# Tracked solar panel cleaning robot

## Who it is for
- Cleaning contractors and owners of solar roofs, who order from our catalogue.
- Washing by hand from a roof is slow and dangerous. They want to stand aside and steer a radio-controlled, tracked machine that wets and scrubs the panels.

## What it must do
- Clean a strip at least 1.0 m wide in one pass.
- Drive at 20 m/min or more, forward and back.
- Work 3 hours on a charge, and charge without the battery coming out.
- Work on wet glass pitched up to 15 degrees.
- Take water at up to 10 bar from the customer's hose.
- Bear 60 N of hose, dragging or hanging over the roof's edge, in any direction, without tipping or driving onto it.
- Pass over frames and clamps that stand 5 mm above the glass.

## Safety
- Stop by itself at any drop of 100 mm or more, ahead or behind.
- Stop when the radio link is lost.
- Stay put on the slope without power.
- Extra-low voltage only; no mains lead on the roof.

## Size and handling
- At most 50 kg, carried by two people.
- At most 1,350 mm wide and 1,100 mm long with the hose gear off, to lie flat in a van.

## Surroundings and upkeep
- Outdoors in full sun, rain and its own spray.
- The bristles wear. The user must be able to make up for the wear, and later renew them, with hand tools.

## Making it
- 300 a year.
- Middle price: cost matters, but a breakdown on a roof costs the customer more.
- We are a sheet-metal and machining shop. There is no budget for moulds or casting patterns, and a small crew assembles with hand tools.

# The design

## What a wet 15-degree roof asks

I size for the full 50 kg, which is 490 N.

- **Climbing:** 490 × sin 15° = 127 N, plus 60 N of hose, makes 187 N.
- **Grip:** I allow 40 N of lift from the bristles. The tracks then need friction of 187 / (490 × cos 15° − 40) = 0.43, or 0.48 if the brush drags back with 20 N, which rubber on wet glass must prove.
- **Carrying:** about 250 N at each side.
- **Hose:** 60 N at the end of whatever carries it, and up to twice that in a jerk.

## Four choices that set the layout

| Question | Chosen | Rejected, and why |
|---|---|---|
| Brush | One cross roller, 130 mm across and 1,100 long | Two 500 mm discs cover 1.0 m. With the rear sensors' 48 mm they leave 552 mm of the length limit, and the tracks alone take 590 |
| Hose | A boom turning on a swivel | From a fixed rear outlet, reversing drives the tracks over the hose |
| Brush mounting | Hinged head, resting on two depth screws | On a rigid head, a hard part that meets a clamp lifts the machine's nose |
| Track motors | Worm gearmotors lying lengthwise | Two in-line gearmotors, 128 mm each, leave 84 of the tub's 340 mm; the battery needs 196 |

The drives and battery sit at the rear to balance the brush head. I estimate the centre of mass 36 mm ahead of the middle and 93 mm up. That lies within the handles' grips, but towards their front ends.

## Tracks that hold without power

The axles are 450 mm apart. The T10 belts are 100 mm wide and 1,300 long on 40-tooth pulleys. Four rollers at 84 mm pitch press each belt down between the pulleys, so the weight is not left to the ends.

- **Needed:** climbing takes 187 N × 63.7 mm / 2 = 6 N m a track. Turning on the spot at friction 0.5 takes 490 × 0.5 × 0.45 / 4 = 28 N m, or 52 N and 3.3 N m a track.
- **Given:** 0.48 N m × 50 × 0.5 worm efficiency = 12 N m, and 24 for a moment.
- **Speed:** 55 rpm × 0.4 m = 22 m/min.
- **Holding:** a spring-applied brake of 0.6 N m × 50 gives 30 N m a track. I don't rely on the worm alone.

Two screws pull each idler forward with about 300 N each. The drive shaft's two 6004 bearings, 120 mm apart, share that 600 N.

## A brush head that gives way upward

The head hinges on two pins. It can sit 7 degrees down and rise to 4 degrees up. At 2 degrees down the bristles are pressed in 5 mm. From there the roller can rise 15 mm over an obstacle, and the depth screws can lower it about 12 mm to follow wear.

The brush motor gives 0.48 × 12 × 0.83 = 4.8 N m at 250 rpm. It lies behind the beam and drives the roller 1:1 by toothed belt, which pulls 4.8 / 0.0255 = 188 N. Forty newtons on the bristles at friction 0.5 need 40 × 0.5 × 0.065 = 1.3 N m. The rest is for water, dirt and frames.

The roller's core is a 30 × 1.5 mm square tube, which drives eleven bought brush segments. Under 40 N it sags about 0.5 mm, little against 5 mm of bristle. A wave spring takes up the segments' swelling and shrinking.

Eight 110-degree nozzles, 136 mm apart, wet the glass ahead. With the head at its lowest they are 60 mm up, and each covers 2 × 60 × tan 55° = 171 mm, so the fans still overlap.

## Hose, swivel and tipping

Every corner lies within about 700 mm of the swivel's axis, and the boom reaches 881 mm, so the hose hangs clear all round. Facing down the 15-degree slope with 60 N hanging ahead, the hose tips with 54 N m about the front axles. The weight at 45 kg holds 441 × (0.189 × cos 15° − 0.093 × sin 15°) = 70 N m. A jerk of twice the load makes 108 N m and can lift the tail. It therefore needs a safety line to an anchor that the user rigs higher up the roof, short enough to keep the machine from going over the edge. The line hooks into a steel eye in the middle of the tail, 125 mm over the glass, where a pull of 38 / 0.125 = 304 N makes up the missing 38 N m. The eye is rated at 2 kN; the machine's weight and the jerking hose come to 490 + 120 = 610 N. A slack line snatches harder, which must still be worked out for the eye, its two M5 screws and the rear wall. On a pitched roof the robot therefore works with its tail up the slope. Until the eye has held the machine in a trial, with the line clear of tracks and boom even when the robot backs towards slack line, it can't be released for work on a roof.

The boom puts 60 × 0.881 = 53 N m into the lid. A closed sheet box under the swivel spreads it; the stress in box and lid at a jerk's 106 N m has yet to be calculated. The swivel's bearings, 59 mm apart, each carry 53 / 0.059 = 0.9 kN, and 1.8 in a jerk. Two ball plungers park the boom astern.

## Seeing the edge

Four photoelectric sensors look down at the corners, with their cut-off at 130 mm. The lowest lens rides 45 mm over the glass, so a drop of 85 mm is always seen. The rear sensors are only 129 mm behind the rear axle, which is 0.35 s at full speed.

## Power, heat and leads

A 25.6 V, 40 Ah pack holds 1,024 Wh. It is charged through a capped socket in the rear. A filter fan moves 45 m³/h; if 150 W stays in the tub as heat, the air warms by 10 K.

The power button's release drops the main relay, which cuts all drives and lets the track brakes in. Glands are split and grommets slit, so leads go in with their plugs on. The brush motor's lead runs inside the beam. The 16 mm feed hose has 305 mm between sockets that are at most 284 apart.

## What our shop makes

At 300 a year, sheet and bar need no dedicated forming tools; only the spray bar's profile and the gasket need a die each. Each bend on the brake has its sheet's thickness as inside radius, and slots take up what bends and welds leave.

| Pieces | Material | Process |
|---|---|---|
| Tub, walls, track plates, covers, lid, beam, hood | Aluminium 5052-H32, 1.5 to 3 mm | Laser, brake; hood and lid rims also rolled; TIG on chassis, lid and beam |
| Lugs and end plates | 5052-H32, 5 mm | Laser; tapped where needed |
| Pulleys, idlers | 6061-T6 hobbed bar | Saw, turn, mill; broach the drive pulleys' keyways |
| Rollers, axles, housings, swivel base | 6061-T6 | Turn, drill; mill where needed |
| End slide | 6061-T6 | Mill |
| Shafts, spindle, swivel head, neck, stubs, pins | Stainless 304 | Turn, mill; TIG between neck and swivel head |
| Boom, brush tube | 6061-T6 tube | Saw, turn or drill |
| Spray bar | 6063-T6 profile | Saw, drill, tap |
| Pivot bushes | Acetal | Turn |
| Lid gasket | Foam | Steel-rule die |
| Driver and control boards | FR4 | Etch, place, reflow, by a board maker |

Motors, belts, bearings, battery, sensors, brush segments, latch, hinges and fittings are bought.

## Building and servicing it

Press in the nuts, weld and coat the frames, then fit the gearmotors. Each track unit is built on the bench, slid in from the side and shimmed at the front only. Battery, electrics, lid and covers follow. Then the brush head slides onto its pins, and line eye, sensors, feed hose and boom go on last.

To change the brush, draw out the left end slide, take that end's bearing, collars and spring off the roller, and slide the segments off.

## Check against the brief

| Target | Verdict |
|---|---|
| Strip 1.0 m | Met: 1,100 mm |
| 20 m/min | Met: 22 at the drives' rated 55 rpm |
| 3 hours | To be tested: 1,024 Wh / 300 W estimated mean draw = 3.4 h |
| Charging in place | Met |
| 15 degrees, wet | Torque met; grip to be tested |
| 10 bar | To be tested for leaks |
| 60 N of hose | Reach met; tipping rests on an estimated centre of mass, to be tested, as is reversing towards slack hose; the lid's stress and the safety line's snatch are yet to be calculated |
| 5 mm obstacles | Met with the tracks flat: 8.9 mm under the head's end plates at its lowest, 16 under the track guards; rocking nose-down on a clamp under the centre of mass dips the end plates and belt cover 5 × 240 / 189 = 6.3 mm on the level, and more facing downhill, so at their lowest they can strike a second clamp: their lower front corners must be raised or ramped, then tested |
| 100 mm drop | Seen from 85 mm; stopping distance to be tested, above all in reverse |
| Stop on radio loss | To be tested |
| Hold without power | Brakes met, 30 N m against 6; grip to be tested |
| Extra-low voltage | Met: 25.6 V, and 29.2 on charge, against a limit of 120 V d.c. |
| 50 kg | 45 kg is the budget; the pieces add up nearer 49, so it must be weighed |
| 1,350 × 1,100 mm | Met: 1,206 × 992 |
| Sun, rain, spray | To be tested |
| Bristle wear and renewal | Met with hand tools |
| 300 a year, no moulds | Met |
| Middle price | Not costed: parts and hours must be priced before release |

Three more weak spots stay open. The robot is slightly nose-heavy when carried, until its handles move 36 mm forward. The lid opens only with both hoses off. The battery lies partly under the latch's keeper, so it doesn't lift straight out. The buyer has yet to be asked about these last two.

design.py (build123d, millimetres) builds the pieces and their assembly, and ends with product, the parts list, where each made piece names the folder of its shop programs. Part 1 of 4:

FILE: design.py
"""Tracked solar panel cleaning robot: x to the right, y forward to the brush, z up from the glass."""
import functools
from math import atan2, cos, degrees, hypot, radians, sin, sqrt, tan

from build123d import *


# ---- Stock and holes
AL, ALLOY, PROFILE, STEEL, BRASS, ACETAL = "aluminium 5052-H32", "aluminium 6061-T6", "aluminium 6063-T6", "stainless steel 304", "brass C360", "acetal (POM)"
SKIN, THIN, SHEET, PLATE = 1.5, 2, 3, 5  # each bend on the brake has one thickness as its inside radius
CLEAR = {3: 3.2, 4: 4.5, 5: 5.5, 6: 6.6}
PITCH = {3: 0.5, 4: 0.7, 5: 0.8, 6: 1, 8: 1.25, 10: 1.5}
CLINCH_HOLE, CLINCH_NUT, STANDOFF_HOLE = {4: 5.4, 5: 6.4, 6: 8.7}, {4: (7.9, 2), 5: (8.7, 2), 6: (11, 4)}, {3: 4.2, 5: 7.1}
SUNK_M4, SUNK_M5, SUNK_M6, HEX_HEAD = 9, 11.2, 13.4, {5: (8, 3.5), 6: (10, 4)}  # countersinks for ISO 10642; heads of ISO 4017
M4, M5, M6, M8, M10 = ((m, PITCH[m]) for m in (4, 5, 6, 8, 10))
M16, M18, M20 = (16, 1.5), (18, 1), (20, 1.5)
G8, G4 = (9.728, 0.907), (13.157, 1.337)  # ISO 228 G1/8 and G1/4: diameter, pitch
B6001, B6002, B6004, B6804, B6903, B2202 = (12, 28, 8), (15, 32, 9), (20, 42, 12), (20, 32, 7), (17, 30, 7), (15, 35, 14)
SLIP, GRIP = 0.02, 0.02  # off the shaft of a slip fit; interference of a bearing in aluminium (halved in steel), which lasts to 75 deg C
FLOAT = 1.6  # slots are so much longer than wide, to take up bends and welds
SIDES = (1, -1)  # right, left

# ---- Chassis
BODY_W, BODY_L = 680, 640
DECK, BELLY = 150, 25  # heights over the glass
TUB_W, TUB_L, TUB_H = 344, 584, 140
WALL_W, WALL_H, WALL_FLANGE = 666, DECK - THIN - BELLY, (BODY_L - TUB_L) / 2
FLOOR = BELLY + THIN
COVER_IN, COVER_DROP = 189, 28
COVER_SCREWS = [(x, y) for x in (216, 295) for y in (304, -304)]
SKIRT_SCREW_Y, SKIRT_SCREW_Z = (0, -75, 75), 136
LUG_NOTCH, RELIEF_Y, RELIEF_DROP, CORNER_DROP = (333, 282), (-294, -289), 14, 5
HANDLE_X, HANDLE_SPAN, HANDLE_REACH, HANDLE_ROD, HANDLE_PIVOT = 329, 120, 30, 8, 8
GLAND_X, GLAND_Z, GLAND_WINDOW, MOTOR_CABLE = (18, -18, 55), 79, (112, 38), 7  # right sensor, left sensor, brush motor
ANTENNA_X, ANTENNA_Z, ANTENNA_OUT, ANTENNA_KNEE, ANTENNA_LEAN, ANTENNA_L = 153, 125, 13, 38, 51, 95
TAIL_GROMMET_X, TAIL_GROMMET_Z, TAIL_SLOT, GROMMET_HOLE = 140, 155, (14, 8), 16  # the slot passes a sensor lead's plug
FAN_AT, VENT_AT, FAN_W, FAN_PITCH, FAN_D, FILTER_D = (-115, 85), (-115, 85), 80, 71.5, 31, 10  # (x, z) in the tub's front and rear
GRILLE, GRILLE_SLOTS, GRILLE_PITCH, WALL_SLOT, WALL_SLOT_X = (60, 6.5), 7, 9.5, (60, 8), (-120, -40, 40, 120)
DRAIN_D, DRAINS = 3, (160, 280)  # one in each corner of the floor
CHARGE_AT, CHARGE_CAP, FINGER_ROOM = (125, 86), (26, 12), 23  # (x, z) in the tub's rear; the room all round the cap
CHARGE_WINDOW = CHARGE_CAP[0] + 2 * FINGER_ROOM
TAIL_SENSOR_X, TAIL_SENSOR_OUT, TAIL_SCREW_Z, TAIL_SCREW_PITCH, TAIL_DROP = 295, 34, 125, 22, 21
LINE_EYE, LINE_EYE_PITCH = (30, 18, 6), 44  # the safety line's eye: outside, bore and thickness of its bow, and its screws

# ---- Track units
TRACK_X, TRACK_W, AXLE_Y, AXLE_Z = 265, 100, 225, 70
HUB = (-AXLE_Y, AXLE_Z)  # drives and battery lie at the rear, which brings the centre of mass under the handles' grips, 36 ahead of their middle
T10_PITCH, TEETH, PULLEY_D, TOOTH_H = 10, 40, 125.4, 2.5  # ISO 17396 T10
GUIDE_W, GUIDE_H = 10, 5
PULLEY_RIM, PULLEY_HUB, PULLEY_BORE, SPOKES, SPOKE_W, SPOKE_R = 110, 39, 21, 4, 4, 8.5
IDLER_RELIEF = (115, 35)  # diameter and depth, from each face
BAY = 140  # between the track plates
INNER_X, OUTER_X = TRACK_X - BAY / 2, TRACK_X + BAY / 2
SHIM_W, SHIM_T, SHIM_PITCH = 22, 1, 24
PLATE_ENDS = {1: BODY_L / 2 - SHEET - SHIM_T, -1: BODY_L / 2 - SHEET}  # the drive end lies on the rear wall itself, which lines its bearings up
PLATE_LOW, PLATE_TOP, FLANGE_H, FLANGE_W = 50, 76, 70, 32
FRAME_SCREW_IN, FRAME_SCREW_Z = 18, (-SHIM_PITCH, SHIM_PITCH)
INNER_SCREW_X, OUTER_SCREW_X = INNER_X - FRAME_SCREW_IN, OUTER_X + SHEET - FRAME_SCREW_IN
TOP_FRAME_SCREW_Z, TOP_FLANGE = 132, (27, 71)  # the outer plates have a third screw at the rear; its flange's width, and top over the axles
ROLLER_D, ROLLER_BORE, ROLLER_Y = 38, 25, (-126, -42, 42, 126)
ROLLER_DROP = PULLEY_D / 2 - TOOTH_H - ROLLER_D / 2
TENSION_X, TAKE_UP, SLACKEN, IDLER_FLATS = 56, 6, 18, 10  # run back, the idler lets the belt's guide rib out of its grooves
NIP_L, NIP_TOP, NIP_GAP = 578, 9, 5
HOUSING_D, HOUSING_H, HOUSING_PILOT, HOUSING_BORE, HOUSING_PCD = 70, 16, 44, 36, 56
GEARBOX_W, GEARBOX_HUB, GEARBOX_PILOT, GEARBOX_PCD, GEARBOX_TAP, GEARBOX_BORE, WORM_UP = 58, 63, 55, 65, 11, 14, 30  # worm gearbox size 30
CARRIER_FLANGE, SEAL = 8, (19.9, 30, 7)
GEARBOX_X, GEARBOX_PLAY, BRAKE_L = TUB_W / 2 - THIN - CARRIER_FLANGE - GEARBOX_W / 2, 1, 22
SHAFT_X, SHAFT_END, PULLEY_SEAT, COLLAR = 104, 62, 22, (26, 4)
MOTOR_KEY, PULLEY_KEY, BELT_KEY = (5, 40, 3), (6, 50, 3.5), (4, 22, 2.5)  # DIN 6885 A: width, length, depth in the shaft
MOTOR_KEY_AT, PULLEY_KEY_AT = GEARBOX_X - SHAFT_X, TRACK_X - SHAFT_X

# ---- Battery and electrics
PACK, PACK_Y, PACK_VOLTS, PACK_EAR, PACK_STEP = (196, 245, 120), -149.5, 25.6, (80, 15), (40, 24)
PACK_HOLES = [(i * (PACK_EAR[0] / 2 - 12), j * (PACK[1] / 2 + PACK_EAR[1] - 7)) for i in SIDES for j in SIDES]
BOX_W, BOX_L, BOX_H, BOX_Y = 190, 195, 72, 127.5
BOX_POSTS, BOX_PORT_Z, BOX_SLIT, STANDOFF_H, BOARD_T, BOARD_R = [(-84, 12), (84, 12)], 52, 8, 6, 1.6, 2
DRIVER, DRIVER_AT = (52, 96), [(56, -42), (-56, -42), (0, -42)]  # right track, left track, brush
DRIVER_PLUGS, SOCKET_PEG = {"supply": (0, -42), "motor": (0, 10), "hall": (19, 13), "command": (0, 43)}, (10.9, 2.3)
BOX_REAR_PORTS, BOX_FRONT_PORTS, BOX_SIDE_PORT = (-79, -56, 0, 56, 79), (-50, *sorted(GLAND_X), 79), DRIVER_AT[0][1] + DRIVER_PLUGS["motor"][1]
HEAT_PAD, HEAT_PAD_Y = (46, 16, 4.5), -5  # under the bridges, squeezed to 4
CONTROL, CONTROL_AT = (120, 70), (-28, 52.5)
CONTROL_PLUGS = {"supply": (-46, -27), "left": (-30, -28), "rear left": (-13, -28), "rear right": (1, -28), "brush": (19, -28), "right": (39, -28),
                 "relay": (-51, 4), "fan": (-51, 13), "receiver": (51, 2), "lid": (-22, 26), "front left": (10, 26), "front right": (46, 26)}
RECEIVER_AT = (64, 52)
BLOCK_AT, FUSE_AT, RELAY_AT, CONTROL_FUSE_AT, CHARGE_FUSE_AT = (0, 9), (-122, 4), (-132, 44), (122, 4), (132, 44)
BLOCK_EARS, BLOCK_PITCH, UNIT_EARS, FOOT = 68, 10, 28, 3
UNIT_STUDS = [(x + s * (BLOCK_EARS if (x, y) == BLOCK_AT else UNIT_EARS), y) for x, y in (BLOCK_AT, FUSE_AT, RELAY_AT, CONTROL_FUSE_AT, CHARGE_FUSE_AT) for s in SIDES]
PACK_STUDS = [(x, PACK_Y + y) for x, y in PACK_HOLES]
FLOOR_STUDS = PACK_STUDS + [(x, BOX_Y + y) for x, y in BOX_POSTS] + UNIT_STUDS
LOOM_Y, LOOM_Z, LID_LOOM, LAMP_LOOM = (-200, -50), 140, (60, 215), (-20, 278)  # where the cables are clipped

# ---- Lid
LID_W, LID_R, LID_TOP, RIM_H, RIM_GAP = 376, 42, DECK + 25, 15, 270
GASKET_W, GASKET_T, GASKET_R = 10, 10, (8, 2)  # the tub's edge squeezes it 3
GASKET, GASKET_WINDOW = [(TUB_W - THIN + s * GASKET_W, TUB_L - THIN + s * GASKET_W) for s in SIDES]
HINGE_X, HINGE_Y, HINGE_Z, HINGE_W, HINGE_PITCH, HINGE_STUD_Y, HINGE_SCREW_Z = 105, 318, 165, 50, 30, 304, 125
METER_AT, BUTTON_AT, LAMP_AT = (80, 270), (134, 270), (-134, 270)
METER_D, BUTTON_D, LAMP_D, PANEL_SEAL = 28, 22, 8, (1, 0.8)  # the seal under each, free and squeezed
GUARD_AXIS, GUARD_OPEN = (17, 2.75), 95
LATCH_Y, LATCH_FACE, LATCH_BODY, LATCH_OFFSET, LATCH_PIVOT, LATCH_SCREW_X = -252, (89, 29), (74, 22), -4, (17, -3), -28
KEEPER_X, KEEPER_W, KEEPER_Z, KEEPER_PITCH, KEEPER_SCREW_Z = 77, 70, 150, 46, 130
STIFFENER, STIFFENER_Y, STIFFENER_H, SPINE_W, SPINE_END = (310, 74), 213, 18, 100, -200
STAY_FOOT, STAY_TOP, STAY_LOOP, EYE_T, EYE_L = (76, 140), (-45, 100), 222, 2, 16  # (y, z) on the tub's left side, (x, y) under the lid

# ---- Swivel and boom
SWIVEL_AT, BOOM_ANGLE = (-15, 210), 10.3
FLANGE_D, FLANGE_T, BOSS_D, BOSS_H, BITE_W, BITE_Y, BITE_R = 102, 6, 52, 30, 56, -27, 7
SWIVEL_SCREWS = [(s * 40 * cos(radians(a)), 40 * sin(radians(a))) for a in (46, -28) for s in SIDES]
OUTLET_Z, OUTLET_FLAT = 19, 22
FOOT_T, FOOT_PCD, FOOT_PILOT, FOOT_FILLET, FOOT_SEAL = 7, 38, (14, 4), 2, (19, 1.6)  # the spindle's flange, on an O-ring 15 x 2 that is squeezed 20 %
HEAD_D, HEAD_Z, HEAD_H = 36, 41, 66
PARK_DISC, PARK_R, PARK_DIMPLE, PARK_BALL, PLUNGER_L, PLUNGER_GAP = (46, 4), 19.5, 4, 4.5, 18, 0.3  # two ball plungers park the boom
BOOM_Z = HEAD_Z + HEAD_H / 2
RING_CORD, RING_AT, RING_GROOVE, GALLERY, END_PLAY = 2, 17, (23.3, 2.65), (24, 16), 0.15  # O-rings 20 x 2, squeezed 17 %
NECK_SEAT, NECK_END, NECK_D, NECK_BORE, NECK_SOCKET = 13, 74, 24, 10, (26, 30)
NECK_GUIDE, NECK_DEPTH, NECK_THREAD, NECK_SEAL = 28, 42, (18, 1.5), (11, 16, 1.5)  # the boom's plain shank bends in the guide, and its thread lies beyond
BOOM_D, BOOM_WALL, BOOM_THREAD, BOOM_L, COUPLING_L = 20, 4, 20, 812.5, 55
BOOM_FOOT = NECK_END - NECK_DEPTH + NECK_SEAL[2]
BOOM_TIP = BOOM_FOOT + BOOM_L

# ---- Brush head: y and z count from the beam's upper rear edge
BEAM_L, BEAM_H, BEAM_D, BEAM_Y = 1120, 80, 26, 340
PIVOT, PIN_D, PIN_COLLAR, BUSH_D, BUSH_FLANGE, LUG_PLAY = (-41, -22), 10, (22, 1), 18, (24, 2), 0.75
LUG_X, LUG_BACK, LUG_TAIL = OUTER_X + SHEET + PIN_COLLAR[1] + LUG_PLAY, 55, (-92, -36, -56)  # the tail's end, top and foot
HEAD_DOWN, HEAD_UP = 7, 4  # 2 down presses the bristles in by 5; the rest makes up for their wear
DEPTH_X, DEPTH_Z, PEG, PEG_BACK = 270, 69.5, (14, 7), 44  # the head rests on two screws in the front wall, and rises as far as the pegs
TOP_SCREW_Y, SLIDE_SCREW_X, BOX_SCREW_X = 9, (-526, -466), (420, 501)
SLIDE_L, SLIDE_D, SLIDE_H, SLIDE_VENTS, VENT_D, ARM_SCREWS = 162, 19.5, 73, (39, 120), 4, [(10, -20), (10, -60)]
BRUSH_D, BRUSH_L, SEGMENTS, TUBE = 130, 1100, 11, (30, 1.5)
STACK_GIVE, STACK_SPRING, SPRING_LAND = 3, (22, 28, 10), 21  # the segments may shrink by 3 and grow by 7 against a wave spring: its bore, outside and fitted length
BRUSH, TUBE_SPAN = (100, BRUSH_D / 2 - DECK), BRUSH_L - STACK_GIVE
TUBE_L = TUBE_SPAN - 1
HTD_PITCH, HTD_TEETH, HTD_D, HTD_W, HTD_CENTRES, MOTOR_RISE = 5, 32, 49.8, 26, 140, 45  # ISO 13050 H5M, belt 440
MOTOR = (BRUSH[0] - sqrt(HTD_CENTRES ** 2 - MOTOR_RISE ** 2), BRUSH[1] + MOTOR_RISE)
BELT_SLOPE = degrees(atan2(MOTOR_RISE, BRUSH[0] - MOTOR[0]))
MOTOR_PCD, MOTOR_PILOT, MOTOR_SLIDE, MOTOR_TAP, MOTOR_WASHER = 48, 26, 4, 12, (5.3, 15, 2)
BEARING_X, PULLEY_X, PULLEY_FLANGE, STUB_SEAT = 555, 574.5, (54, 1), 12
CUP_D, CUP_FLANGE, CUP_PCD, CUP_HOLES, CUP_LIP, CUP_CLIP = 44, (64, 7), 53, 3, (31, 1.5), (37, 1.5, 0.1)  # DIN 472 35: groove, thickness, play
IDLE_PILOT, IDLE_BARREL = 3, (42, 14.5)
PLUG_L, PLUG_D, PLUG_FLATS, PLUG_LEAD, PLUG_BORE, CROSS_PIN, END_WASHER = 35, 32, TUBE[0] - 2 * TUBE[1] - 0.4, 4.5, (16, 27), 5, (4.3, 20, 3)
DRIVE_PLATE = [(-70, 0), (-70, -80), (-29, -80), (74, -120), (138, -120), (138, -16), (38, 0)]
END_ARM = [(0, 0), (0, -80), (24, -80), (70, -120), (136, -120), (136, -60), (80, 0)]
BELT_COVER, BELT_COVER_H = [(-67, 0), (-67, -66), (74, -120), (138, -120), (138, -16), (38, 0)], 44
COVER_POSTS = [(-6, -11.5), (124, -29), (34, -62)]
MOTOR_BOX_X, MOTOR_BOX_BACK = (401, 555), 74
HEAD_PLUG_AT, HEAD_PLUG_D, HEAD_PLUG_L = (432, 15, -45), 13, (28, 34)  # the joint between plug and socket
HOOD_L, HOOD_T, HOOD_R, HOOD_CENTRE, HOOD_REAR, HOOD_FRONT, HOOD_NOSE, HOOD_HEM = 1110, SKIN, 120, (124, -77), 48, 45, 232, -57
HOOD_SCREW_X, HOOD_SCREW_Z = (-520, -310, -105, 105, 310, 520), -25
NOSE_SENSOR_X, NOSE_SENSOR, NOSE_SINK, NOSE_SCREW_PITCH, NOSE_SCREW_DOWN = 532, (270, -31), 7, 25, 15
SENSOR_D, SENSOR_TAB = 18, 28
SENSOR_CUT_OFF = 130  # the front lenses ride 45 to 105 over the glass and the rear ones 75, so a drop of 85 or more is an edge however light the roof
BAR_L, BAR_TOP, BAR_SECTION, BAR_BORE, BAR_CENTRE, BAR_FIN = 1000, -22, (14, 18), 8.8, (12, -9), (2, 16)  # inside the hood's nose
NOZZLES, NOZZLE_PITCH, NOZZLE_L, BAR_SCREW_Z = 8, 136, 18, -26  # the fans overlap by a quarter with the head at its lowest
NOZZLE_X, BAR_SCREW_X = [(k - (NOZZLES - 1) / 2) * NOZZLE_PITCH for k in range(NOZZLES)], [k * NOZZLE_PITCH for k in (-3, -1, 1, 3)]
ELBOW_H, ELBOW_REACH, ELBOW_TURN, ELBOW_STEM, ELBOW_SLOT, HOSE = 59, 32, 218, (14, 21), (28, 21), (16, 12)
ADAPTOR_H = 13  # between elbow and spray bar
CLIP_X, CLIP_ANGLE = 512, 38


# ---- Drawing aids
def circle_of(pcd, count=4, first=45, about=(0, 0)):
    """Places on a pitch circle."""
    return [(about[0] + pcd / 2 * cos(a := radians(first + k * 360 / count)), about[1] + pcd / 2 * sin(a)) for k in range(count)]


def corners_of(size, inset=4):
    """A board's mounting holes."""
    return [(i * (size[0] / 2 - inset), j * (size[1] / 2 - inset)) for i in SIDES for j in SIDES]


def oblong(w, l):
    return [(-w / 2, -l / 2), (w / 2, -l / 2), (w / 2, l / 2), (-w / 2, l / 2)]


def shape_of(plane, corners, radius=0):
    """A sketch with straight sides and rounded corners."""
    if sum(a[0] * b[1] - b[0] * a[1] for a, b in zip(corners, corners[1:] + corners[:1])) < 0:
        corners = corners[::-1]
    with BuildSketch(plane) as sketch:
        Polygon(*corners, align=None)
        if radius:
            fillet(sketch.vertices(), radius)
    return sketch.sketch


def discs(plane, d, spots=((0, 0),)):
    with BuildSketch(plane) as sketch:
        with Locations(*spots):
            Circle(d / 2)
    return sketch.sketch


def slots(plane, length, width, spots=((0, 0),), turn=0):
    with BuildSketch(plane) as sketch:
        with Locations(*spots):
            SlotOverall(length, width, rotation=turn)
    return sketch.sketch


def hexagon(z, flats):
    with BuildSketch(Plane.XY.offset(z)) as sketch:
        RegularPolygon(flats / 2, 6, major_radius=False)
    return sketch.sketch


def folded(plane, path, t, radii=None):
    """The section of a bent strip, t thick to the left of its path, with an inside radius at each corner."""
    near = [Vector(p) for p in path]
    ways = [(b - a).normalized() for a, b in zip(near, near[1:])]
    left = [Vector(-w.Y, w.X) for w in ways]
    far = [p + (a + b) * (t / (1 + a.dot(b))) for p, a, b in zip(near, left[:1] + left, left + left[-1:])]
    with BuildSketch(plane) as sketch:
        Polygon(*near, *far[::-1], align=None)
        for k, r in enumerate(radii or [t] * (len(path) - 2), 1):
            turns_left = ways[k - 1].cross(ways[k]).Z > 0
            for corner, radius in ((near[k], r + t * turns_left), (far[k], r + t * (not turns_left))):
                fillet(sketch.vertices().sort_by_distance(corner)[0], radius)
    return sketch.sketch


def pierce(sketch, depth=PLATE):
    """Cuts the sketch through the sheet that it lies on."""
    extrude(sketch, amount=depth, both=True, mode=Mode.SUBTRACT)


def fold_up(outline, heights, t):
    """A tray on z = 0: the outline runs anticlockwise, and each side has a wall of its height, or none."""
    points = [Vector(p) for p in outline]
    ways = [(b - a).normalized() for a, b in zip(points, points[1:] + points[:1])]
    inward = [Vector(-w.Y, w.X) for w in ways]
    inset = [2 * t * bool(h) for h in heights]
    floor = [p + (ways[k] * inset[k - 1] - ways[k - 1] * inset[k]) / ways[k - 1].cross(ways[k]).Z for k, p in enumerate(points)]
    extrude(shape_of(Plane.XY, [(p.X, p.Y) for p in floor]), amount=t)
    for k, height in enumerate(heights):
        if not height:
            continue
        after = (k + 1) % len(points)
        length = (floor[after] - floor[k]).length
        ends = [(bool(heights[j]), t * tan(radians(ways[k].get_angle(ways[j]) / 2)) - 0.4) for j in (k - 1, after)]
        relief, ears = [1 * met for met, _ in ends], [ear * met for met, ear in ends]
        across = Plane(floor[k], x_dir=-inward[k], z_dir=-ways[k])
        extrude(folded(across.offset(-relief[0]), [(-t / 2, 0), (2 * t, 0), (2 * t, height)], t), amount=sum(relief) - length)
        extrude(shape_of(across.offset(ears[0]), [(t, 2.5 * t), (2 * t, 2.5 * t), (2 * t, height), (t, height)]), amount=-length - sum(ears))


def stepped(z, *steps, edge=0.5, inside=False):
    """The (radius, z) corners of a turned outline from its (diameter, length) steps, with every edge chamfered."""
    way, corners = -1 if inside else 1, []
    radii = [None, *(step[0] / 2 for step in steps), None]
    for k, (d, length, *own) in enumerate(steps):
        first, last = (min(own[0] if own else edge, 9 if other is None else max(way * (d / 2 - other), 0)) for other in (radii[k], radii[k + 2]))
        for corner in ((d / 2 - way * first, z), (d / 2, z + first), (d / 2, z + length - last), (d / 2 - way * last, z + length)):
            if not corners or hypot(corner[0] - corners[-1][0], corner[1] - corners[-1][1]) > 1e-6:
                corners.append(corner)
        z += length
    return corners


def seat_for(bearing, grip=GRIP):
    """The step of a bore that takes a bearing's outer ring."""
    return bearing[1] - grip, bearing[2]


def spin(outline, bore=None):
    """Revolves an outline about z, less its bore."""
    for corners, mode in ((outline, Mode.ADD), (bore, Mode.SUBTRACT)):
        if corners:
            revolve(shape_of(Plane.XZ, [(0, corners[0][1]), *(c for c in corners if c[0]), (0, corners[-1][1])]), Axis.Z, mode=mode)


def groove(z, width, root, outside=200):
    revolve(shape_of(Plane.XZ, [(root / 2, z), (outside, z), (outside, z + width), (root / 2, z + width)]), Axis.Z, mode=Mode.SUBTRACT)


def drilled(at, way, d, depth, thread=0, thread_depth=0):
    """A blind hole that ends in the drill's point, with its thread at the major diameter."""
    axis = Axis(at, way)
    side = Plane(at, z_dir=way).x_dir
    mouth = [(thread / 2, 0), (thread / 2, thread_depth), (d / 2, thread_depth)] if thread else [(d / 2, 0)]
    section = shape_of(Plane(at, x_dir=side, z_dir=side.cross(axis.direction)), [(0, 0), *mouth, (d / 2, depth), (0, depth + 0.3 * d)])
    revolve(section, axis, mode=Mode.SUBTRACT)


def tap_hole(m, depth):
    """Drill, drilled depth, thread and its depth of a blind metric hole."""
    return round(m - PITCH[m], 1), depth + round(3 * PITCH[m]), m, depth


def key_seat(key, shaft, z):
    width, length, depth = key
    extrude(slots(Plane.YZ.offset(shaft / 2 - depth), length, width, [(0, z)], 90), amount=width, mode=Mode.SUBTRACT)


def keyway_reach(key, bore):
    return bore / 2 + key[0] - key[2] + 0.3


def keyway(key, bore):
    reach, half = keyway_reach(key, bore), key[0] / 2
    pierce(shape_of(Plane.XY, [(0, -half), (reach, -half), (reach, half), (0, half)]), 200)


def block(x, y, z, radius=0, mode=Mode.ADD):
    """A box between its limits, with upright edges rounded."""
    extrude(shape_of(Plane.XY.offset(z[0]), [(x[0], y[0]), (x[1], y[0]), (x[1], y[1]), (x[0], y[1])], radius), amount=z[1] - z[0], mode=mode)


def facing(at, way, up=None):
    """The place of a piece whose z points along way, and its x along up."""
    return Location(Plane(at, x_dir=up or ((1, 0, 0) if abs(way[0]) < 0.5 else (0, 0, 1)), z_dir=way))


def outward(s, x, y, z):
    return facing((s * x, y, z), (s, 0, 0))


def inward(s, x, y, z):
    return facing((s * x, y, z), (-s, 0, 0))


UP, DOWN, AHEAD, ASTERN, RIGHT, LEFT = (0, 0, 1), (0, 0, -1), (0, 1, 0), (0, -1, 0), (1, 0, 0), (-1, 0, 0)


# ---- Chassis
def make_tub_shell():
    """Floor and sides of the tub, which holds motors, battery and boards; the gearboxes find their place in its wide holes"""
    w, hub = TUB_W / 2, (HUB[0], HUB[1] - BELLY)
    with BuildPart() as p:
        extrude(folded(Plane.XZ, [(-w, TUB_H), (-w, 0), (w, 0), (w, TUB_H)], THIN), amount=TUB_L / 2 - THIN, both=True)
        pierce(discs(Plane.XY, 5, FLOOR_STUDS))
        pierce(discs(Plane.XY, DRAIN_D, [(i * DRAINS[0], j * DRAINS[1]) for i in SIDES for j in SIDES]))
        pierce(discs(Plane.YZ, HOUSING_PILOT + GEARBOX_PLAY, [hub]), w)
        pierce(discs(Plane.YZ.offset(-w), 5, [(STAY_FOOT[0], STAY_FOOT[1] - BELLY)]))
        pierce(discs(Plane.YZ, M6[0] + GEARBOX_PLAY, circle_of(GEARBOX_PCD, about=hub)), w)
    return p.part


END_FACE = Plane((0, 0, -BELLY), x_dir=RIGHT, z_dir=ASTERN)  # on the tub's ends and the cross walls, with heights over the glass


def fan_screws(at):
    return [(at[0] + x, at[1] + z) for x, z in oblong(FAN_PITCH, FAN_PITCH)]


def tub_end(air):
    """An end of the tub with its grille; the cross wall before it keeps the spray off"""
    with BuildSketch(Plane.XZ) as outline:
        Rectangle(TUB_W, TUB_H, align=(Align.CENTER, Align.MIN))
        fillet(outline.vertices().group_by(Axis.Y)[0], 2 * THIN)
    extrude(outline.sketch, amount=THIN / 2, both=True)
    pierce(slots(END_FACE, *GRILLE, [(air[0], air[1] + (k - GRILLE_SLOTS // 2) * GRILLE_PITCH) for k in range(GRILLE_SLOTS)]))
    pierce(discs(END_FACE, CLINCH_HOLE[4], fan_screws(air)))


KEEPER_SCREWS = [(KEEPER_X + s * KEEPER_PITCH / 2, KEEPER_SCREW_Z) for s in SIDES]
GLANDS = [(x, GLAND_Z) for x in GLAND_X]
TAIL_GROMMETS = [(s * TAIL_GROMMET_X, TAIL_GROMMET_Z) for s in SIDES]
HINGE_HOLES = [s * HINGE_X + k * HINGE_PITCH / 2 for s in SIDES for k in SIDES]
TAIL_SCREWS = [s * TAIL_SENSOR_X + k * TAIL_SCREW_PITCH / 2 for s in SIDES for k in SIDES] + [s * LINE_EYE_PITCH / 2 for s in SIDES]  # the last two hold the line's eye
FRAME_SCREWS = [(x, AXLE_Z + z) for x in (INNER_SCREW_X, OUTER_SCREW_X) for z in FRAME_SCREW_Z]
TOP_FRAME_SCREW = (OUTER_SCREW_X, TOP_FRAME_SCREW_Z)
TENSION_SCREWS = [s * TRACK_X + k * TENSION_X for s in SIDES for k in SIDES]  # turned only until the belt is taut, 300 N each


def make_tub_front():
    """A socket spanner reaches the antenna's nut through the grommet's hole"""
    with BuildPart() as p:
        tub_end(FAN_AT)
        pierce(discs(END_FACE, M16[0] + 0.3, GLANDS))
        pierce(discs(END_FACE, GROMMET_HOLE, [(ANTENNA_X, ANTENNA_Z)]))
    return p.part


def make_tub_rear():
    with BuildPart() as p:
        tub_end(VENT_AT)
        pierce(slots(END_FACE, *TAIL_SLOT, TAIL_GROMMETS))
        pierce(discs(END_FACE, CLINCH_HOLE[5], KEEPER_SCREWS))
        pierce(discs(END_FACE, M20[0] + 0.3, [CHARGE_AT]))
    return p.part


def cross_wall(nuts, screws):
    """A channel across the body's end, which carries the track units and the covers; air passes and water drains through its lower flange."""
    extrude(folded(Plane.YZ, [(-WALL_FLANGE, 0), (0, 0), (0, WALL_H), (-WALL_FLANGE, WALL_H)], SHEET), amount=WALL_W / 2, both=True)
    pierce(discs(Plane.XY.offset(WALL_H), CLINCH_HOLE[5], [(s * x, y - BODY_L / 2) for x, y in COVER_SCREWS if y > 0 for s in SIDES]))
    pierce(slots(Plane.XY, *WALL_SLOT, [(x, -WALL_FLANGE / 2 - SHEET) for x in WALL_SLOT_X]))
    pierce(discs(END_FACE, CLINCH_HOLE[5], nuts))
    pierce(slots(END_FACE, CLEAR[6] + FLOAT, CLEAR[6], [(s * x, z) for x, z in [*FRAME_SCREWS, *screws] for s in SIDES], 90))


def make_front_wall():
    """Its window lets a spanner at the glands' nuts"""
    middle = (min(GLAND_X) + max(GLAND_X)) / 2
    with BuildPart() as p:
        cross_wall([(x, HINGE_SCREW_Z) for x in HINGE_HOLES], [(x, AXLE_Z) for x in TENSION_SCREWS if x > 0])
        pierce(slots(END_FACE, *GLAND_WINDOW, [(middle, GLAND_Z)]))
        pierce(discs(END_FACE, 6.5, [(ANTENNA_X, ANTENNA_Z)]))
        pierce(discs(END_FACE, CLINCH_HOLE[6], [(s * DEPTH_X, DEPTH_Z) for s in SIDES]))
    return p.part


def make_rear_wall():
    """Fingers reach the charging socket's cap, and the charger's lock ring, through its window"""
    with BuildPart() as p:
        cross_wall([(x, TAIL_SCREW_Z) for x in TAIL_SCREWS], [TOP_FRAME_SCREW])
        pierce(discs(END_FACE, CHARGE_WINDOW, [(-CHARGE_AT[0], CHARGE_AT[1])]))
    return p.part


def make_right_cover():
    """Lies over the track; behind the relief its skirt runs on flat, with a seam to the top. The origin is the middle of its upper outer edge."""
    edge, end = BODY_W / 2, BODY_L / 2
    with BuildPart() as p:
        extrude(folded(Plane.XZ, [(0, -COVER_DROP), (0, 0), (COVER_IN - edge, 0)], THIN), amount=end, both=True)
        for y, drop in (((LUG_NOTCH[1], end), COVER_DROP), (RELIEF_Y, RELIEF_DROP), ((-end, RELIEF_Y[0]), CORNER_DROP)):
            block((LUG_NOTCH[0] - edge, 1), y, (-drop, 1), mode=Mode.SUBTRACT)
        pierce(discs(Plane.XY, CLEAR[5], [(x - edge, y) for x, y in COVER_SCREWS + [(HANDLE_X, s * HANDLE_SPAN / 2) for s in SIDES]]))
        pierce(slots(Plane.YZ, CLEAR[5] + FLOAT, CLEAR[5], [(y, SKIRT_SCREW_Z - DECK) for y in SKIRT_SCREW_Y], 90))
    return p.part


def make_left_cover():
    with BuildPart() as p:
        add(make_right_cover())
        mirror(about=Plane.YZ, mode=Mode.REPLACE)
    return p.part


def make_tail_bracket():
    """Holds a rear edge sensor; the origin lies on the rear wall, between its screws."""
    w, tab, out = TAIL_SCREW_PITCH / 2 + 7, SENSOR_TAB / 2, TAIL_SENSOR_OUT
    with BuildPart() as p:
        extrude(folded(Plane.YZ, [(-out - tab, -TAIL_DROP), (0, -TAIL_DROP), (0, 9)], SHEET), amount=tab, both=True)
        extrude(shape_of(Plane.XZ, [(-w, -9), (w, -9), (w, 9), (-w, 9)], 3), amount=SHEET)
        fillet(p.edges().filter_by(Axis.Z).group_by(Axis.Y)[0], tab - 1)
        pierce(discs(Plane.XZ, CLEAR[5], [(s * TAIL_SCREW_PITCH / 2, 0) for s in SIDES]))
        pierce(discs(Plane.XY.offset(-TAIL_DROP), SENSOR_D + 0.4, [(0, -out)]))
    return p.part


# ---- Track unit
def track_plate(top, rows):
    """A side plate whose ends are bent toward -x; the origin lies on its +x face, between the axles."""
    neck, outline, front, rear = FLANGE_H / 2, [], PLATE_ENDS[1], -PLATE_ENDS[-1]
    for e in SIDES:
        flat = PLATE_ENDS[e] - 2 * SHEET
        low = [(flat, -neck), (flat - 18, -neck), (flat - 34, -PLATE_LOW)]
        half = low[::-1] + ([(y, -z) for y, z in low] if top == PLATE_LOW else [(flat, top)])
        outline += [(e * y, z) for y, z in half[::e]]
    extrude(shape_of(Plane.YZ, outline), amount=-SHEET)
    extrude(folded(Plane.XY, [(-FLANGE_W, rear), (0, rear), (0, front), (-FLANGE_W, front)], SHEET), amount=neck, both=True)
    pierce(discs(Plane.XZ, CLINCH_HOLE[6], [(-FRAME_SCREW_IN, z) for z in FRAME_SCREW_Z]), BODY_L)
    pierce(discs(Plane.YZ, HOUSING_PILOT + 0.1, [(HUB[0], 0)]))
    pierce(discs(Plane.YZ, CLEAR[5], circle_of(HOUSING_PCD, about=(HUB[0], 0))))
    pierce(discs(Plane.YZ, CLEAR[6], [(y, z) for y in ROLLER_Y for z in rows]))
    pierce(slots(Plane.YZ, SLACKEN + TAKE_UP + B6002[0] + 6, IDLER_FLATS + 0.3, [(AXLE_Y + (TAKE_UP - SLACKEN) / 2, 0)]))


def make_inner_plate():
    """With two rows of roller holes it serves on the left upside down."""
    with BuildPart() as p:
        track_plate(PLATE_LOW, (-ROLLER_DROP, ROLLER_DROP))
    return p.part


PIVOT_Y, PIVOT_Z = BEAM_Y + PIVOT[0], DECK + PIVOT[1]
PEG_AT = tuple(Vector(PIVOT_Y, PIVOT_Z) + Vector(-PEG_BACK, LUG_TAIL[2] - PIVOT[1] - PEG[0] / 2).rotate(Axis.Z, HEAD_UP))[:2]


def make_right_plate():
    rear = -PLATE_ENDS[-1]
    with BuildPart() as p:
        track_plate(PLATE_TOP, (-ROLLER_DROP,))
        extrude(folded(Plane.XY, [(-TOP_FLANGE[0], rear), (0, rear), (0, rear + 3 * SHEET)], SHEET), amount=TOP_FLANGE[1])
        pierce(discs(Plane.XZ.offset(-rear), CLINCH_HOLE[6], [(-FRAME_SCREW_IN, z - AXLE_Z) for z in (AXLE_Z + FRAME_SCREW_Z[1], TOP_FRAME_SCREW_Z)]))
        pierce(discs(Plane.XZ.offset(-PLATE_ENDS[1]), CLEAR[6], [(TENSION_X - BAY / 2 - SHEET, 0)]))
        pierce(discs(Plane.YZ, CLINCH_HOLE[5], [(y, SKIRT_SCREW_Z - AXLE_Z) for y in SKIRT_SCREW_Y]))
        pierce(discs(Plane.YZ, PIN_D + 0.2, [(PIVOT_Y, PIVOT_Z - AXLE_Z)]))
        pierce(discs(Plane.YZ, CLINCH_HOLE[6], [(PEG_AT[0], PEG_AT[1] - AXLE_Z)]))
    return p.part


def make_left_plate():
    with BuildPart() as p:
        add(make_right_plate())
        mirror(about=Plane.YZ, mode=Mode.REPLACE)
    return p.part


def make_nip_guard():
    """Keeps fingers from the pulleys between plate and belt; the origin lies on the plate, level with the rollers, and x points up."""
    low, reach = ROLLER_DROP - PLATE_LOW - 2 * THIN, SHEET + (BAY - TRACK_W) / 2 - NIP_GAP
    with BuildPart() as p:
        extrude(folded(Plane.XZ, [(NIP_TOP, THIN), (low, THIN), (low, -reach)], THIN), amount=NIP_L / 2, both=True)
        fillet(p.edges().filter_by(Axis.X).group_by(Axis.Z)[0], 5)
        pierce(slots(Plane.XY, CLEAR[6] + FLOAT, CLEAR[6], [(0, y) for y in ROLLER_Y], 90))
    return p.part


def make_shim():
    """Fills what the welds leave between a track plate and the front wall; cut from 0.5, 1 or 1.5 sheet as the frame measures, and stuck on at the bench."""
    with BuildPart() as p:
        extrude(shape_of(Plane.XY, oblong(FLANGE_H, SHIM_W), 3), amount=SHIM_T)
        pierce(discs(Plane.XY, CLEAR[6] + FLOAT, [(k * SHIM_PITCH, 0) for k in (-1, 0, 1)]))
    return p.part


def pulley_section():
    """The section of T10 pulley bar, which is sold with its teeth hobbed."""
    top, root = PULLEY_D / 2, PULLEY_D / 2 - TOOTH_H - 0.1
    gap = [(sqrt(top ** 2 - 3.2 ** 2), -3.2), (root, -2), (root, 2), (sqrt(top ** 2 - 3.2 ** 2), 3.2)]
    with BuildSketch() as section:
        Polygon(*[Vector(c).rotate(Axis.Z, k * 360 / TEETH) for k in range(TEETH) for c in gap], align=None)
    return section.sketch


def pulley(bore):
    """A length of the bar, lightened by milled windows, with the groove for the belt's guide rib."""
    with BuildSketch() as windows:
        Circle(PULLEY_RIM / 2)
        Circle(PULLEY_HUB / 2, mode=Mode.SUBTRACT)
        with PolarLocations(PULLEY_RIM / 2, SPOKES):
            Rectangle(PULLEY_RIM, SPOKE_W, mode=Mode.SUBTRACT)
        fillet(windows.vertices(), SPOKE_R)
    extrude(pulley_section(), amount=TRACK_W / 2, both=True)
    pierce(windows.sketch, TRACK_W)
    groove(*GUIDE_GROOVE, PULLEY_GROOVE)
    spin(None, bore)


GUIDE_GROOVE = (-GUIDE_W / 2 - 0.5, GUIDE_W + 1)
PULLEY_GROOVE, ROLLER_GROOVE = PULLEY_D - 2 * GUIDE_H - 1, ROLLER_D - 2 * (GUIDE_H - TOOTH_H) - 1
DRIVE_BORE = stepped(-TRACK_W / 2, (PULLEY_SEAT, TRACK_W), inside=True)
IDLER_BORE = stepped(-TRACK_W / 2, seat_for(B6002), (26, 2), (PULLEY_BORE, TRACK_W - 2 * B6002[2] - 4), (26, 2), seat_for(B6002), inside=True)


def make_drive_pulley():
    with BuildPart() as p:
        pulley(DRIVE_BORE)
        keyway(PULLEY_KEY, PULLEY_SEAT)
    return p.part


def make_idler():
    """It carries no torque, so its spokes are cut back from both faces to keep the nose light."""
    d, depth = IDLER_RELIEF
    with BuildPart() as p:
        pulley(IDLER_BORE)
        for z in (-TRACK_W / 2, TRACK_W / 2 - depth):
            groove(z, depth, PULLEY_HUB, d / 2)
    return p.part


COLLAR_AT = INNER_X + HOUSING_H - SHAFT_X
DRIVE_SHAFT = stepped(0, (GEARBOX_BORE - SLIP, SHAFT_END), (SEAL[0], COLLAR_AT - SHAFT_END - B6004[2], 1), (B6004[0] + GRIP / 2, B6004[2]), COLLAR,
                      (PULLEY_SEAT - SLIP, TRACK_W - 0.2), (B6004[0] + GRIP / 2, COLLAR[1] + B6004[2] - 0.1))
SHAFT_TAP = tap_hole(8, 17)


def make_drive_shaft():
    with BuildPart() as p:
        spin(DRIVE_SHAFT)
        key_seat(MOTOR_KEY, GEARBOX_BORE, MOTOR_KEY_AT)
        key_seat(PULLEY_KEY, PULLEY_SEAT, PULLEY_KEY_AT)
        drilled((0, 0, DRIVE_SHAFT[-1][1]), DOWN, *SHAFT_TAP)
    return p.part


SPACER = stepped(0, COLLAR, edge=0.3), stepped(0, (B6004[0] + 0.1, COLLAR[1]), edge=0.3, inside=True)


def make_shaft_spacer():
    with BuildPart() as p:
        spin(*SPACER)
    return p.part


HOUSING = (stepped(-HOUSING_H, (HOUSING_D, HOUSING_H), (HOUSING_PILOT - 0.1, SHEET)),
           stepped(-HOUSING_H, seat_for(B6004), (HOUSING_BORE, HOUSING_H - B6004[2] + SHEET), inside=True))


def make_bearing_housing():
    with BuildPart() as p:
        spin(*HOUSING)
        pierce(discs(Plane.XY, M5[0], circle_of(HOUSING_PCD)), HOUSING_H)
    return p.part


CARRIER_NOSE, CARRIER_RECESS = INNER_X - SHEET - TUB_W / 2 + THIN - 1, 4
CARRIER = (stepped(-CARRIER_FLANGE, (78, CARRIER_FLANGE), (HOUSING_PILOT, CARRIER_NOSE), (HOUSING_BORE - 0.05, 5)),
           stepped(-CARRIER_FLANGE, (GEARBOX_PILOT + 0.05, CARRIER_RECESS), SEAL[1:], (22, CARRIER_FLANGE + CARRIER_NOSE + 5 - CARRIER_RECESS - SEAL[2]), inside=True))


def make_seal_carrier():
    """Lines the gearbox up with the inner bearing housing, and holds the lip seal; its flange is bedded on the tub's inside."""
    with BuildPart() as p:
        spin(*CARRIER)
        pierce(discs(Plane.XY, CLEAR[6], circle_of(GEARBOX_PCD)), CARRIER_FLANGE)
    return p.part


ROLLER = (stepped(-TRACK_W / 2, (ROLLER_D, TRACK_W), edge=1),
          stepped(-TRACK_W / 2, seat_for(B6001), (ROLLER_BORE, TRACK_W - 2 * B6001[2]), seat_for(B6001), inside=True))


def make_roller():
    with BuildPart() as p:
        spin(*ROLLER)
        groove(*GUIDE_GROOVE, ROLLER_GROOVE)
    return p.part


def axle_outline(bearing, bar, over=0):
    seat = (bearing[0] - SLIP, (BAY - TRACK_W) / 2 + bearing[2] + 0.1 + over)
    return stepped(-BAY / 2 - over, seat, (bar, BAY + 2 * over - 2 * seat[1]), seat)


ROLLER_AXLE, ROLLER_CLIP, ROLLER_TAP = axle_outline(B6001, 14), (9, 1.1, 0.3), tap_hole(6, 13)  # DIN 6799: groove, thickness, play to the bearing
IDLER_AXLE, IDLER_CLIP, IDLER_TAP, TENSION_MOUTH = axle_outline(B6002, 18, SHEET - 0.3), (12, 1.3, 0.1), tap_hole(5, 8), 9


def clip_groove(s, clip):
    width = clip[1] + 0.05
    return s * ((TRACK_W + width) / 2 + clip[2]) - width / 2, width, clip[0]


def axle(outline, clip, tap):
    spin(outline)
    for s in SIDES:
        groove(*clip_groove(s, clip))
        drilled((0, 0, s * outline[-1][1]), (0, 0, -s), *tap)


def make_roller_axle():
    with BuildPart() as p:
        axle(ROLLER_AXLE, ROLLER_CLIP, ROLLER_TAP)
    return p.part


def make_idler_axle():
    """Its flats slide in the plates' slots and keep the countersunk cross holes facing the tension screws; one screw from outside locks it."""
    r = (B6002[0] - SLIP) / 2
    with BuildPart() as p:
        axle(IDLER_AXLE, IDLER_CLIP, IDLER_TAP)
        pierce(discs(Plane.XZ, M6[0], [(0, s * TENSION_X) for s in SIDES]), 10)
        for s in SIDES:
            for k in SIDES:
                block((k * IDLER_FLATS / 2, k * B6002[0]), (-B6002[0], B6002[0]), sorted((s * BAY / 2, s * BAY)), mode=Mode.SUBTRACT)
                with Locations(facing((0, k * r, s * TENSION_X), (0, k, 0))):
                    CounterSinkHole(M6[0] / 2, TENSION_MOUTH / 2, r, 90)
    return p.part


# ---- Board box
BOARD_HOLES = [(x + u, y + v) for size, places in ((DRIVER, DRIVER_AT), (CONTROL, [CONTROL_AT])) for x, y in places for u, v in corners_of(size)]


def make_board_box():
    """Its floor takes the drivers' heat to the tub's; each port is slit to the rim, so that leads are laid in with their plugs on."""
    ports = [(Plane.XZ.offset(BOX_L / 2), BOX_REAR_PORTS), (Plane.XZ.offset(-BOX_L / 2), BOX_FRONT_PORTS), *[(Plane.YZ.offset(s * BOX_W / 2), [BOX_SIDE_PORT]) for s in SIDES]]
    with BuildPart() as p:
        fold_up(oblong(BOX_W, BOX_L), [BOX_H] * 4, THIN)
        pierce(discs(Plane.XY, CLEAR[5], BOX_POSTS))
        pierce(discs(Plane.XY, STANDOFF_HOLE[3], BOARD_HOLES))
        for wall, places in ports:
            pierce(discs(wall, GROMMET_HOLE, [(u, BOX_PORT_Z) for u in places]))
            pierce(slots(wall, 2 * (BOX_H - BOX_PORT_Z), BOX_SLIT, [(u, BOX_H) for u in places], 90))
    return p.part


def make_box_cover():
    with BuildPart() as p:
        fold_up(oblong(BOX_W + 4 * THIN, BOX_L + 4 * THIN), [11] * 4, THIN)
        pierce(discs(Plane.XY, CLEAR[5], [(x, -y) for x, y in BOX_POSTS]))
    return p.part


def bare_board(size):
    extrude(shape_of(Plane.XY, oblong(*size), BOARD_R), amount=BOARD_T)
    pierce(discs(Plane.XY, CLEAR[3], corners_of(size)))


def make_driver_board():
    """Two holes take the pegs of the motor's socket."""
    with BuildPart() as p:
        bare_board(DRIVER)
        pierce(discs(Plane.XY, 3, [(s * SOCKET_PEG[0], DRIVER_PLUGS["motor"][1] + SOCKET_PEG[1]) for s in SIDES]))
    return p.part


def make_control_board():
    with BuildPart() as p:
        bare_board(CONTROL)
    return p.part


# ---- Lid
LID_SWIVEL_SCREWS = [(SWIVEL_AT[0] + x, SWIVEL_AT[1] + y) for x, y in SWIVEL_SCREWS]

def make_lid():
    with BuildPart() as p:
        extrude(shape_of(Plane.XY, oblong(LID_W, BODY_L), LID_R), amount=-SHEET)
        for d, at in ((METER_D, METER_AT), (BUTTON_D, BUTTON_AT), (LAMP_D, LAMP_AT)):
            pierce(discs(Plane.XY, d + 0.3, [at]))
        pierce(discs(Plane.XY, CLEAR[5], LID_SWIVEL_SCREWS))
        pierce(discs(Plane.XY, 4, [(x, HINGE_STUD_Y) for x in HINGE_HOLES]))
        pierce(slots(Plane.XY, LATCH_BODY[0] + 0.4, LATCH_BODY[1] + 0.4, [(LATCH_OFFSET, LATCH_Y)]))
    return p.part


def make_lid_rim():
    """Half of the drip skirt under the lid's edge; it is open between the hinges."""
    w, l = LID_W / 2, BODY_L / 2
    with BuildPart() as p:
        extrude(folded(Plane.XY, [(0.25, -l), (w, -l), (w, l), (RIM_GAP / 2, l)], THIN, [LID_R - THIN] * 2), amount=RIM_H / 2, both=True)
    return p.part


def make_lid_stiffener():
    """Welded under the lid, it closes a box that takes the boom's moment across; the origin lies on its underside"""
    with BuildPart() as p:
        fold_up(oblong(*STIFFENER), [STIFFENER_H] * 4, SKIN)
        pierce(discs(Plane.XY, STANDOFF_HOLE[5], [(x, y - STIFFENER_Y) for x, y in LID_SWIVEL_SCREWS]))
    return p.part


def make_lid_spine():
    """A closed box from the stiffener to the latch, which keeps the lid from twisting off its gasket"""
    w, front = SPINE_W / 2, STIFFENER_Y - STIFFENER[1] / 2
    with BuildPart() as p:
        fold_up([(-w, SPINE_END), (w, SPINE_END), (w, front), (-w, front)], [STIFFENER_H, STIFFENER_H, 0, STIFFENER_H], SKIN)
        pierce(discs(Plane.XY, 5, [(STAY_TOP[0] - SWIVEL_AT[0], STAY_TOP[1])]))
    return p.part


def make_lid_gasket():
    with BuildPart() as p:
        extrude(shape_of(Plane.XY, oblong(*GASKET), GASKET_R[0]), amount=-GASKET_T)
        pierce(shape_of(Plane.XY, oblong(*GASKET_WINDOW), GASKET_R[1]), GASKET_T)
    return p.part


def make_latch_keeper():
    """The latch's pawl swings under its arm; its slots set the gasket's squeeze"""
    top = KEEPER_Z + SHEET - KEEPER_SCREW_Z
    with BuildPart() as p:
        extrude(folded(Plane.YZ, [(48, top), (0, top), (0, -10)], SHEET), amount=KEEPER_W / 2, both=True)
        pierce(slots(Plane.XZ, CLEAR[5] + FLOAT, CLEAR[5], [(s * KEEPER_PITCH / 2, 0) for s in SIDES], 90))
    return p.part


LATCH_DEPTH = 20


def make_latch_clamp():
    """Its legs bear under the lid and draw the latch down"""
    w, h = LATCH_BODY[1] / 2 + 2 * THIN + 1, LATCH_DEPTH + THIN - SHEET
    with BuildPart() as p:
        extrude(folded(Plane.YZ, [(-w, h), (-w, 0), (w, 0), (w, h)], THIN), amount=8, both=True)
        pierce(discs(Plane.XY, CLEAR[5]))
    return p.part


# ---- Swivel and boom
SWIVEL_BASE = stepped(0, (FLANGE_D, FLANGE_T), (BOSS_D, BOSS_H - FLANGE_T))
BASE_WAY, OUTLET_TAP = (13, BOSS_H - 10), (11.8, OUTLET_FLAT, G4[0], 10)
BASE_SEAT = stepped(BOSS_H - 2 * FOOT_PILOT[1], (BASE_WAY[0], 0, 0), (FOOT_PILOT[0], 2 * FOOT_PILOT[1] - FOOT_SEAL[1]), FOOT_SEAL, edge=0.3, inside=True)
FOOT_SCREWS, FOOT_TAP = circle_of(FOOT_PCD), tap_hole(5, 11)
PLUNGERS, PLUNGER_TAP = [(s * PARK_R, 0) for s in SIDES], (6.8, BOSS_H + 1, M8[0], 12)  # drilled through for the key that sets them


def make_swivel_base():
    with BuildPart() as p:
        spin(SWIVEL_BASE, BASE_SEAT)
        block((-BITE_W / 2, BITE_W / 2), (-FLANGE_D, BITE_Y), (0, FLANGE_T), BITE_R, Mode.SUBTRACT)
        block((-BOSS_D / 2, BOSS_D / 2), (OUTLET_FLAT, BOSS_D), (FLANGE_T, BOSS_H), mode=Mode.SUBTRACT)
        drilled((0, 0, BOSS_H), DOWN, *BASE_WAY)
        drilled((0, OUTLET_FLAT, OUTLET_Z), ASTERN, *OUTLET_TAP)
        for x, y in PLUNGERS:
            drilled((x, y, BOSS_H), DOWN, *PLUNGER_TAP)
        for x, y in FOOT_SCREWS:
            drilled((x, y, BOSS_H), DOWN, *FOOT_TAP)
        with Locations(*[(x, y, FLANGE_T) for x, y in SWIVEL_SCREWS]):
            CounterSinkHole(CLEAR[5] / 2, SUNK_M5 / 2, FLANGE_T, 90)
    return p.part


FOOT_TOP, UPPER_BEARING_Z, SPINDLE_TOP = BOSS_H + FOOT_T, HEAD_Z + HEAD_H - B6903[2], HEAD_Z + HEAD_H + END_PLAY
JOURNAL, STEM, RING_LEAD, PLUNGER_HOLE = B6804[0] - SLIP, B6903[0] - SLIP, 5, 8.5
SPINDLE = [*stepped(BOSS_H - FOOT_PILOT[1], (FOOT_PILOT[0] - 0.06, FOOT_PILOT[1]), (BOSS_D, FOOT_T)), (JOURNAL / 2, FOOT_TOP),
           (JOURNAL / 2, UPPER_BEARING_Z - 1 - RING_LEAD), (STEM / 2, UPPER_BEARING_Z - 1), (STEM / 2, SPINDLE_TOP - 1), (STEM / 2 - 1, SPINDLE_TOP)]
SPINDLE_BORE, SPINDLE_PORT, CAP_TAP = (8, BOOM_Z + 3 - SPINDLE[0][1]), 6, tap_hole(6, 10)


def make_spindle():
    """Water enters through a cross hole and runs down the middle; the cap seats on its end and leaves the bearings play.
    The hanging hose bends its root to 71 MPa, and a jerk of twice that weight to 138; four screws hold its flange down and against turning"""
    with BuildPart() as p:
        spin(SPINDLE)
        fillet(p.edges().filter_by_position(Axis.Z, FOOT_TOP, FOOT_TOP).sort_by(SortBy.LENGTH)[0], FOOT_FILLET)
        drilled((0, 0, SPINDLE[0][1]), UP, *SPINDLE_BORE)
        drilled((0, 0, SPINDLE_TOP), DOWN, *CAP_TAP)
        pierce(discs(Plane.XZ, SPINDLE_PORT, [(0, BOOM_Z)]), JOURNAL)
        pierce(discs(Plane.XY.offset(FOOT_TOP), PLUNGER_HOLE, PLUNGERS), FOOT_T)
        with Locations(*[(x, y, FOOT_TOP) for x, y in FOOT_SCREWS]):
            CounterSinkHole(CLEAR[5] / 2, SUNK_M5 / 2, FOOT_T, 90)
    return p.part


SWIVEL_SPACER = (stepped(FOOT_TOP, (26, HEAD_Z - FOOT_TOP - 1), (23, 1), edge=0.2),
                 [(B6804[0] / 2 + FOOT_FILLET, FOOT_TOP), (B6804[0] / 2 + 0.05, FOOT_TOP + FOOT_FILLET - 0.05), (B6804[0] / 2 + 0.05, HEAD_Z)])


def make_swivel_spacer():
    """Bonded on with retaining compound, it bridges the spindle's fillet and carries the lower bearing's inner ring"""
    with BuildPart() as p:
        spin(*SWIVEL_SPACER)
    return p.part


HEAD_LAND = B6804[0] + 0.4
SWIVEL_HEAD = (stepped(-HEAD_H / 2, PARK_DISC, (HEAD_D, HEAD_H - PARK_DISC[1])),
               stepped(-HEAD_H / 2, seat_for(B6804, GRIP / 2), (29, 1, 0.2), (HEAD_LAND, HEAD_H - B6804[2] - B6903[2] - 2), (26, 1, 0.2), seat_for(B6903, GRIP / 2), inside=True))
DIMPLES = circle_of(2 * PARK_R, 2, 90 - BOOM_ANGLE)
HEAD_GROOVES = [(z - width / 2, width, root) for z, (root, width) in ((RING_AT, RING_GROOVE), (0, GALLERY), (-RING_AT, RING_GROOVE))]


def make_swivel_head():
    """A gallery between two O-rings takes the water round the spindle; two dimples under the disc park the boom astern, beside the latch."""
    with BuildPart() as p:
        spin(*SWIVEL_HEAD)
        for z, width, root in HEAD_GROOVES:
            extrude(discs(Plane.XY.offset(z), root), amount=width, mode=Mode.SUBTRACT)
        extrude(discs(Plane.YZ, NECK_BORE), amount=HEAD_D, mode=Mode.SUBTRACT)
        extrude(discs(Plane.YZ.offset(NECK_SEAT), NECK_D), amount=HEAD_D, mode=Mode.SUBTRACT)
        with Locations(*[(x, y, -HEAD_H / 2) for x, y in DIMPLES]):
            Cone(PARK_DIMPLE / 2, 0, PARK_DIMPLE / 2, align=(Align.CENTER, Align.CENTER, Align.MIN), mode=Mode.SUBTRACT)
    return p.part


NECK_CORE, NECK_RUN_OUT = NECK_THREAD[0] - NECK_THREAD[1], 2.25
NECK = (stepped(NECK_SEAT, (NECK_D - 0.2, NECK_END - NECK_SEAT - NECK_SOCKET[1]), NECK_SOCKET),
        stepped(NECK_SEAT, (NECK_BORE, NECK_END - NECK_SEAT - NECK_DEPTH), (NECK_CORE, NECK_RUN_OUT, 0), (NECK_THREAD[0], NECK_DEPTH - NECK_GUIDE - NECK_RUN_OUT, 0), (BOOM_D + 0.1, NECK_GUIDE), inside=True))


def make_boom_neck():
    with BuildPart() as p:
        spin(*NECK)
    return p.part


SWIVEL_CAP = stepped(0, (19.5, 4)), [(CLEAR[6] / 2, 0), (CLEAR[6] / 2, 0.6), (SUNK_M6 / 2, 4)]


def make_swivel_cap():
    with BuildPart() as p:
        spin(*SWIVEL_CAP)
    return p.part


BOOM_NOSE, BOOM_STUB = (NECK_SEAL[1], 3), NECK_DEPTH - NECK_SEAL[2] - NECK_GUIDE + 3
BOOM_TUBE = (stepped(0, (*BOOM_NOSE, 0.3), (NECK_THREAD[0], BOOM_STUB - BOOM_NOSE[1]), (BOOM_D, BOOM_L - BOOM_STUB), edge=1),
             stepped(0, (BOOM_D - 2 * BOOM_WALL, BOOM_L), edge=0, inside=True))


def make_boom():
    """M18 x 1.5 draws its nose onto the neck's seal; M20 x 1.5 takes the coupling."""
    with BuildPart() as p:
        spin(*BOOM_TUBE)
    return p.part


# ---- Brush head
def make_beam():
    with BuildPart() as p:
        extrude(folded(Plane.YZ, [(0, -BEAM_H), (BEAM_D, -BEAM_H), (BEAM_D, 0), (0, 0)], SHEET), amount=BEAM_L / 2, both=True)
        pierce(slots(Plane.XY, CLEAR[6] + 8, CLEAR[6], [(x - 4, TOP_SCREW_Y) for x in SLIDE_SCREW_X]))
        pierce(discs(Plane.XY, CLEAR[4], [(x, TOP_SCREW_Y) for x in BOX_SCREW_X]))
        pierce(discs(Plane.XZ.offset(-BEAM_D), CLEAR[5], [(x, HOOD_SCREW_Z) for x in HOOD_SCREW_X]))
    return p.part


LUG_PORT, LUG_PORT_D = (9, -50), 16  # passes the brush motor's plug


def make_head_lug():
    """Welded into the beam. Its keyhole slides onto the pivot pin and is locked by the bush; its tail meets the peg as the head rises."""
    web, low, (end, top, foot), (y, z), half = BEAM_D - SHEET, SHEET - BEAM_H, LUG_TAIL, PIVOT, PIN_D / 2 + 0.3
    with BuildPart() as p:
        extrude(shape_of(Plane.YZ, [(-LUG_BACK, -3), (-LUG_BACK, top + 3), (-LUG_BACK - 3, top), (end + 6, top), (end, top - 6), (end, foot), (end + 22, foot), (-30, -BEAM_H), (0, -BEAM_H), (0, low),
                                    (web - 4, low), (web, low + 4), (web, -SHEET - 4), (web - 4, -SHEET), (0, -SHEET), (0, 0), (3 - LUG_BACK, 0)]), amount=PLATE / 2, both=True)
        pierce(discs(Plane.YZ, BUSH_D + 0.2, [PIVOT]))
        pierce(shape_of(Plane.YZ, [(y, z - half), (y, z + half), (2 - LUG_BACK, z + half), (-LUG_BACK, z + half + 2), (-LUG_BACK, z - half - 2), (2 - LUG_BACK, z - half)]))
        pierce(discs(Plane.YZ, LUG_PORT_D, [LUG_PORT]))
    return p.part


CUP_SCREWS, MOTOR_SCREWS = circle_of(CUP_PCD, CUP_HOLES, 90, BRUSH), circle_of(MOTOR_PCD, about=MOTOR)


def end_plate(outline):
    extrude(shape_of(Plane.YZ, outline, 3), amount=PLATE)
    pierce(discs(Plane.YZ, CUP_D + 0.1, [BRUSH]))
    pierce(discs(Plane.YZ, M4[0], CUP_SCREWS))
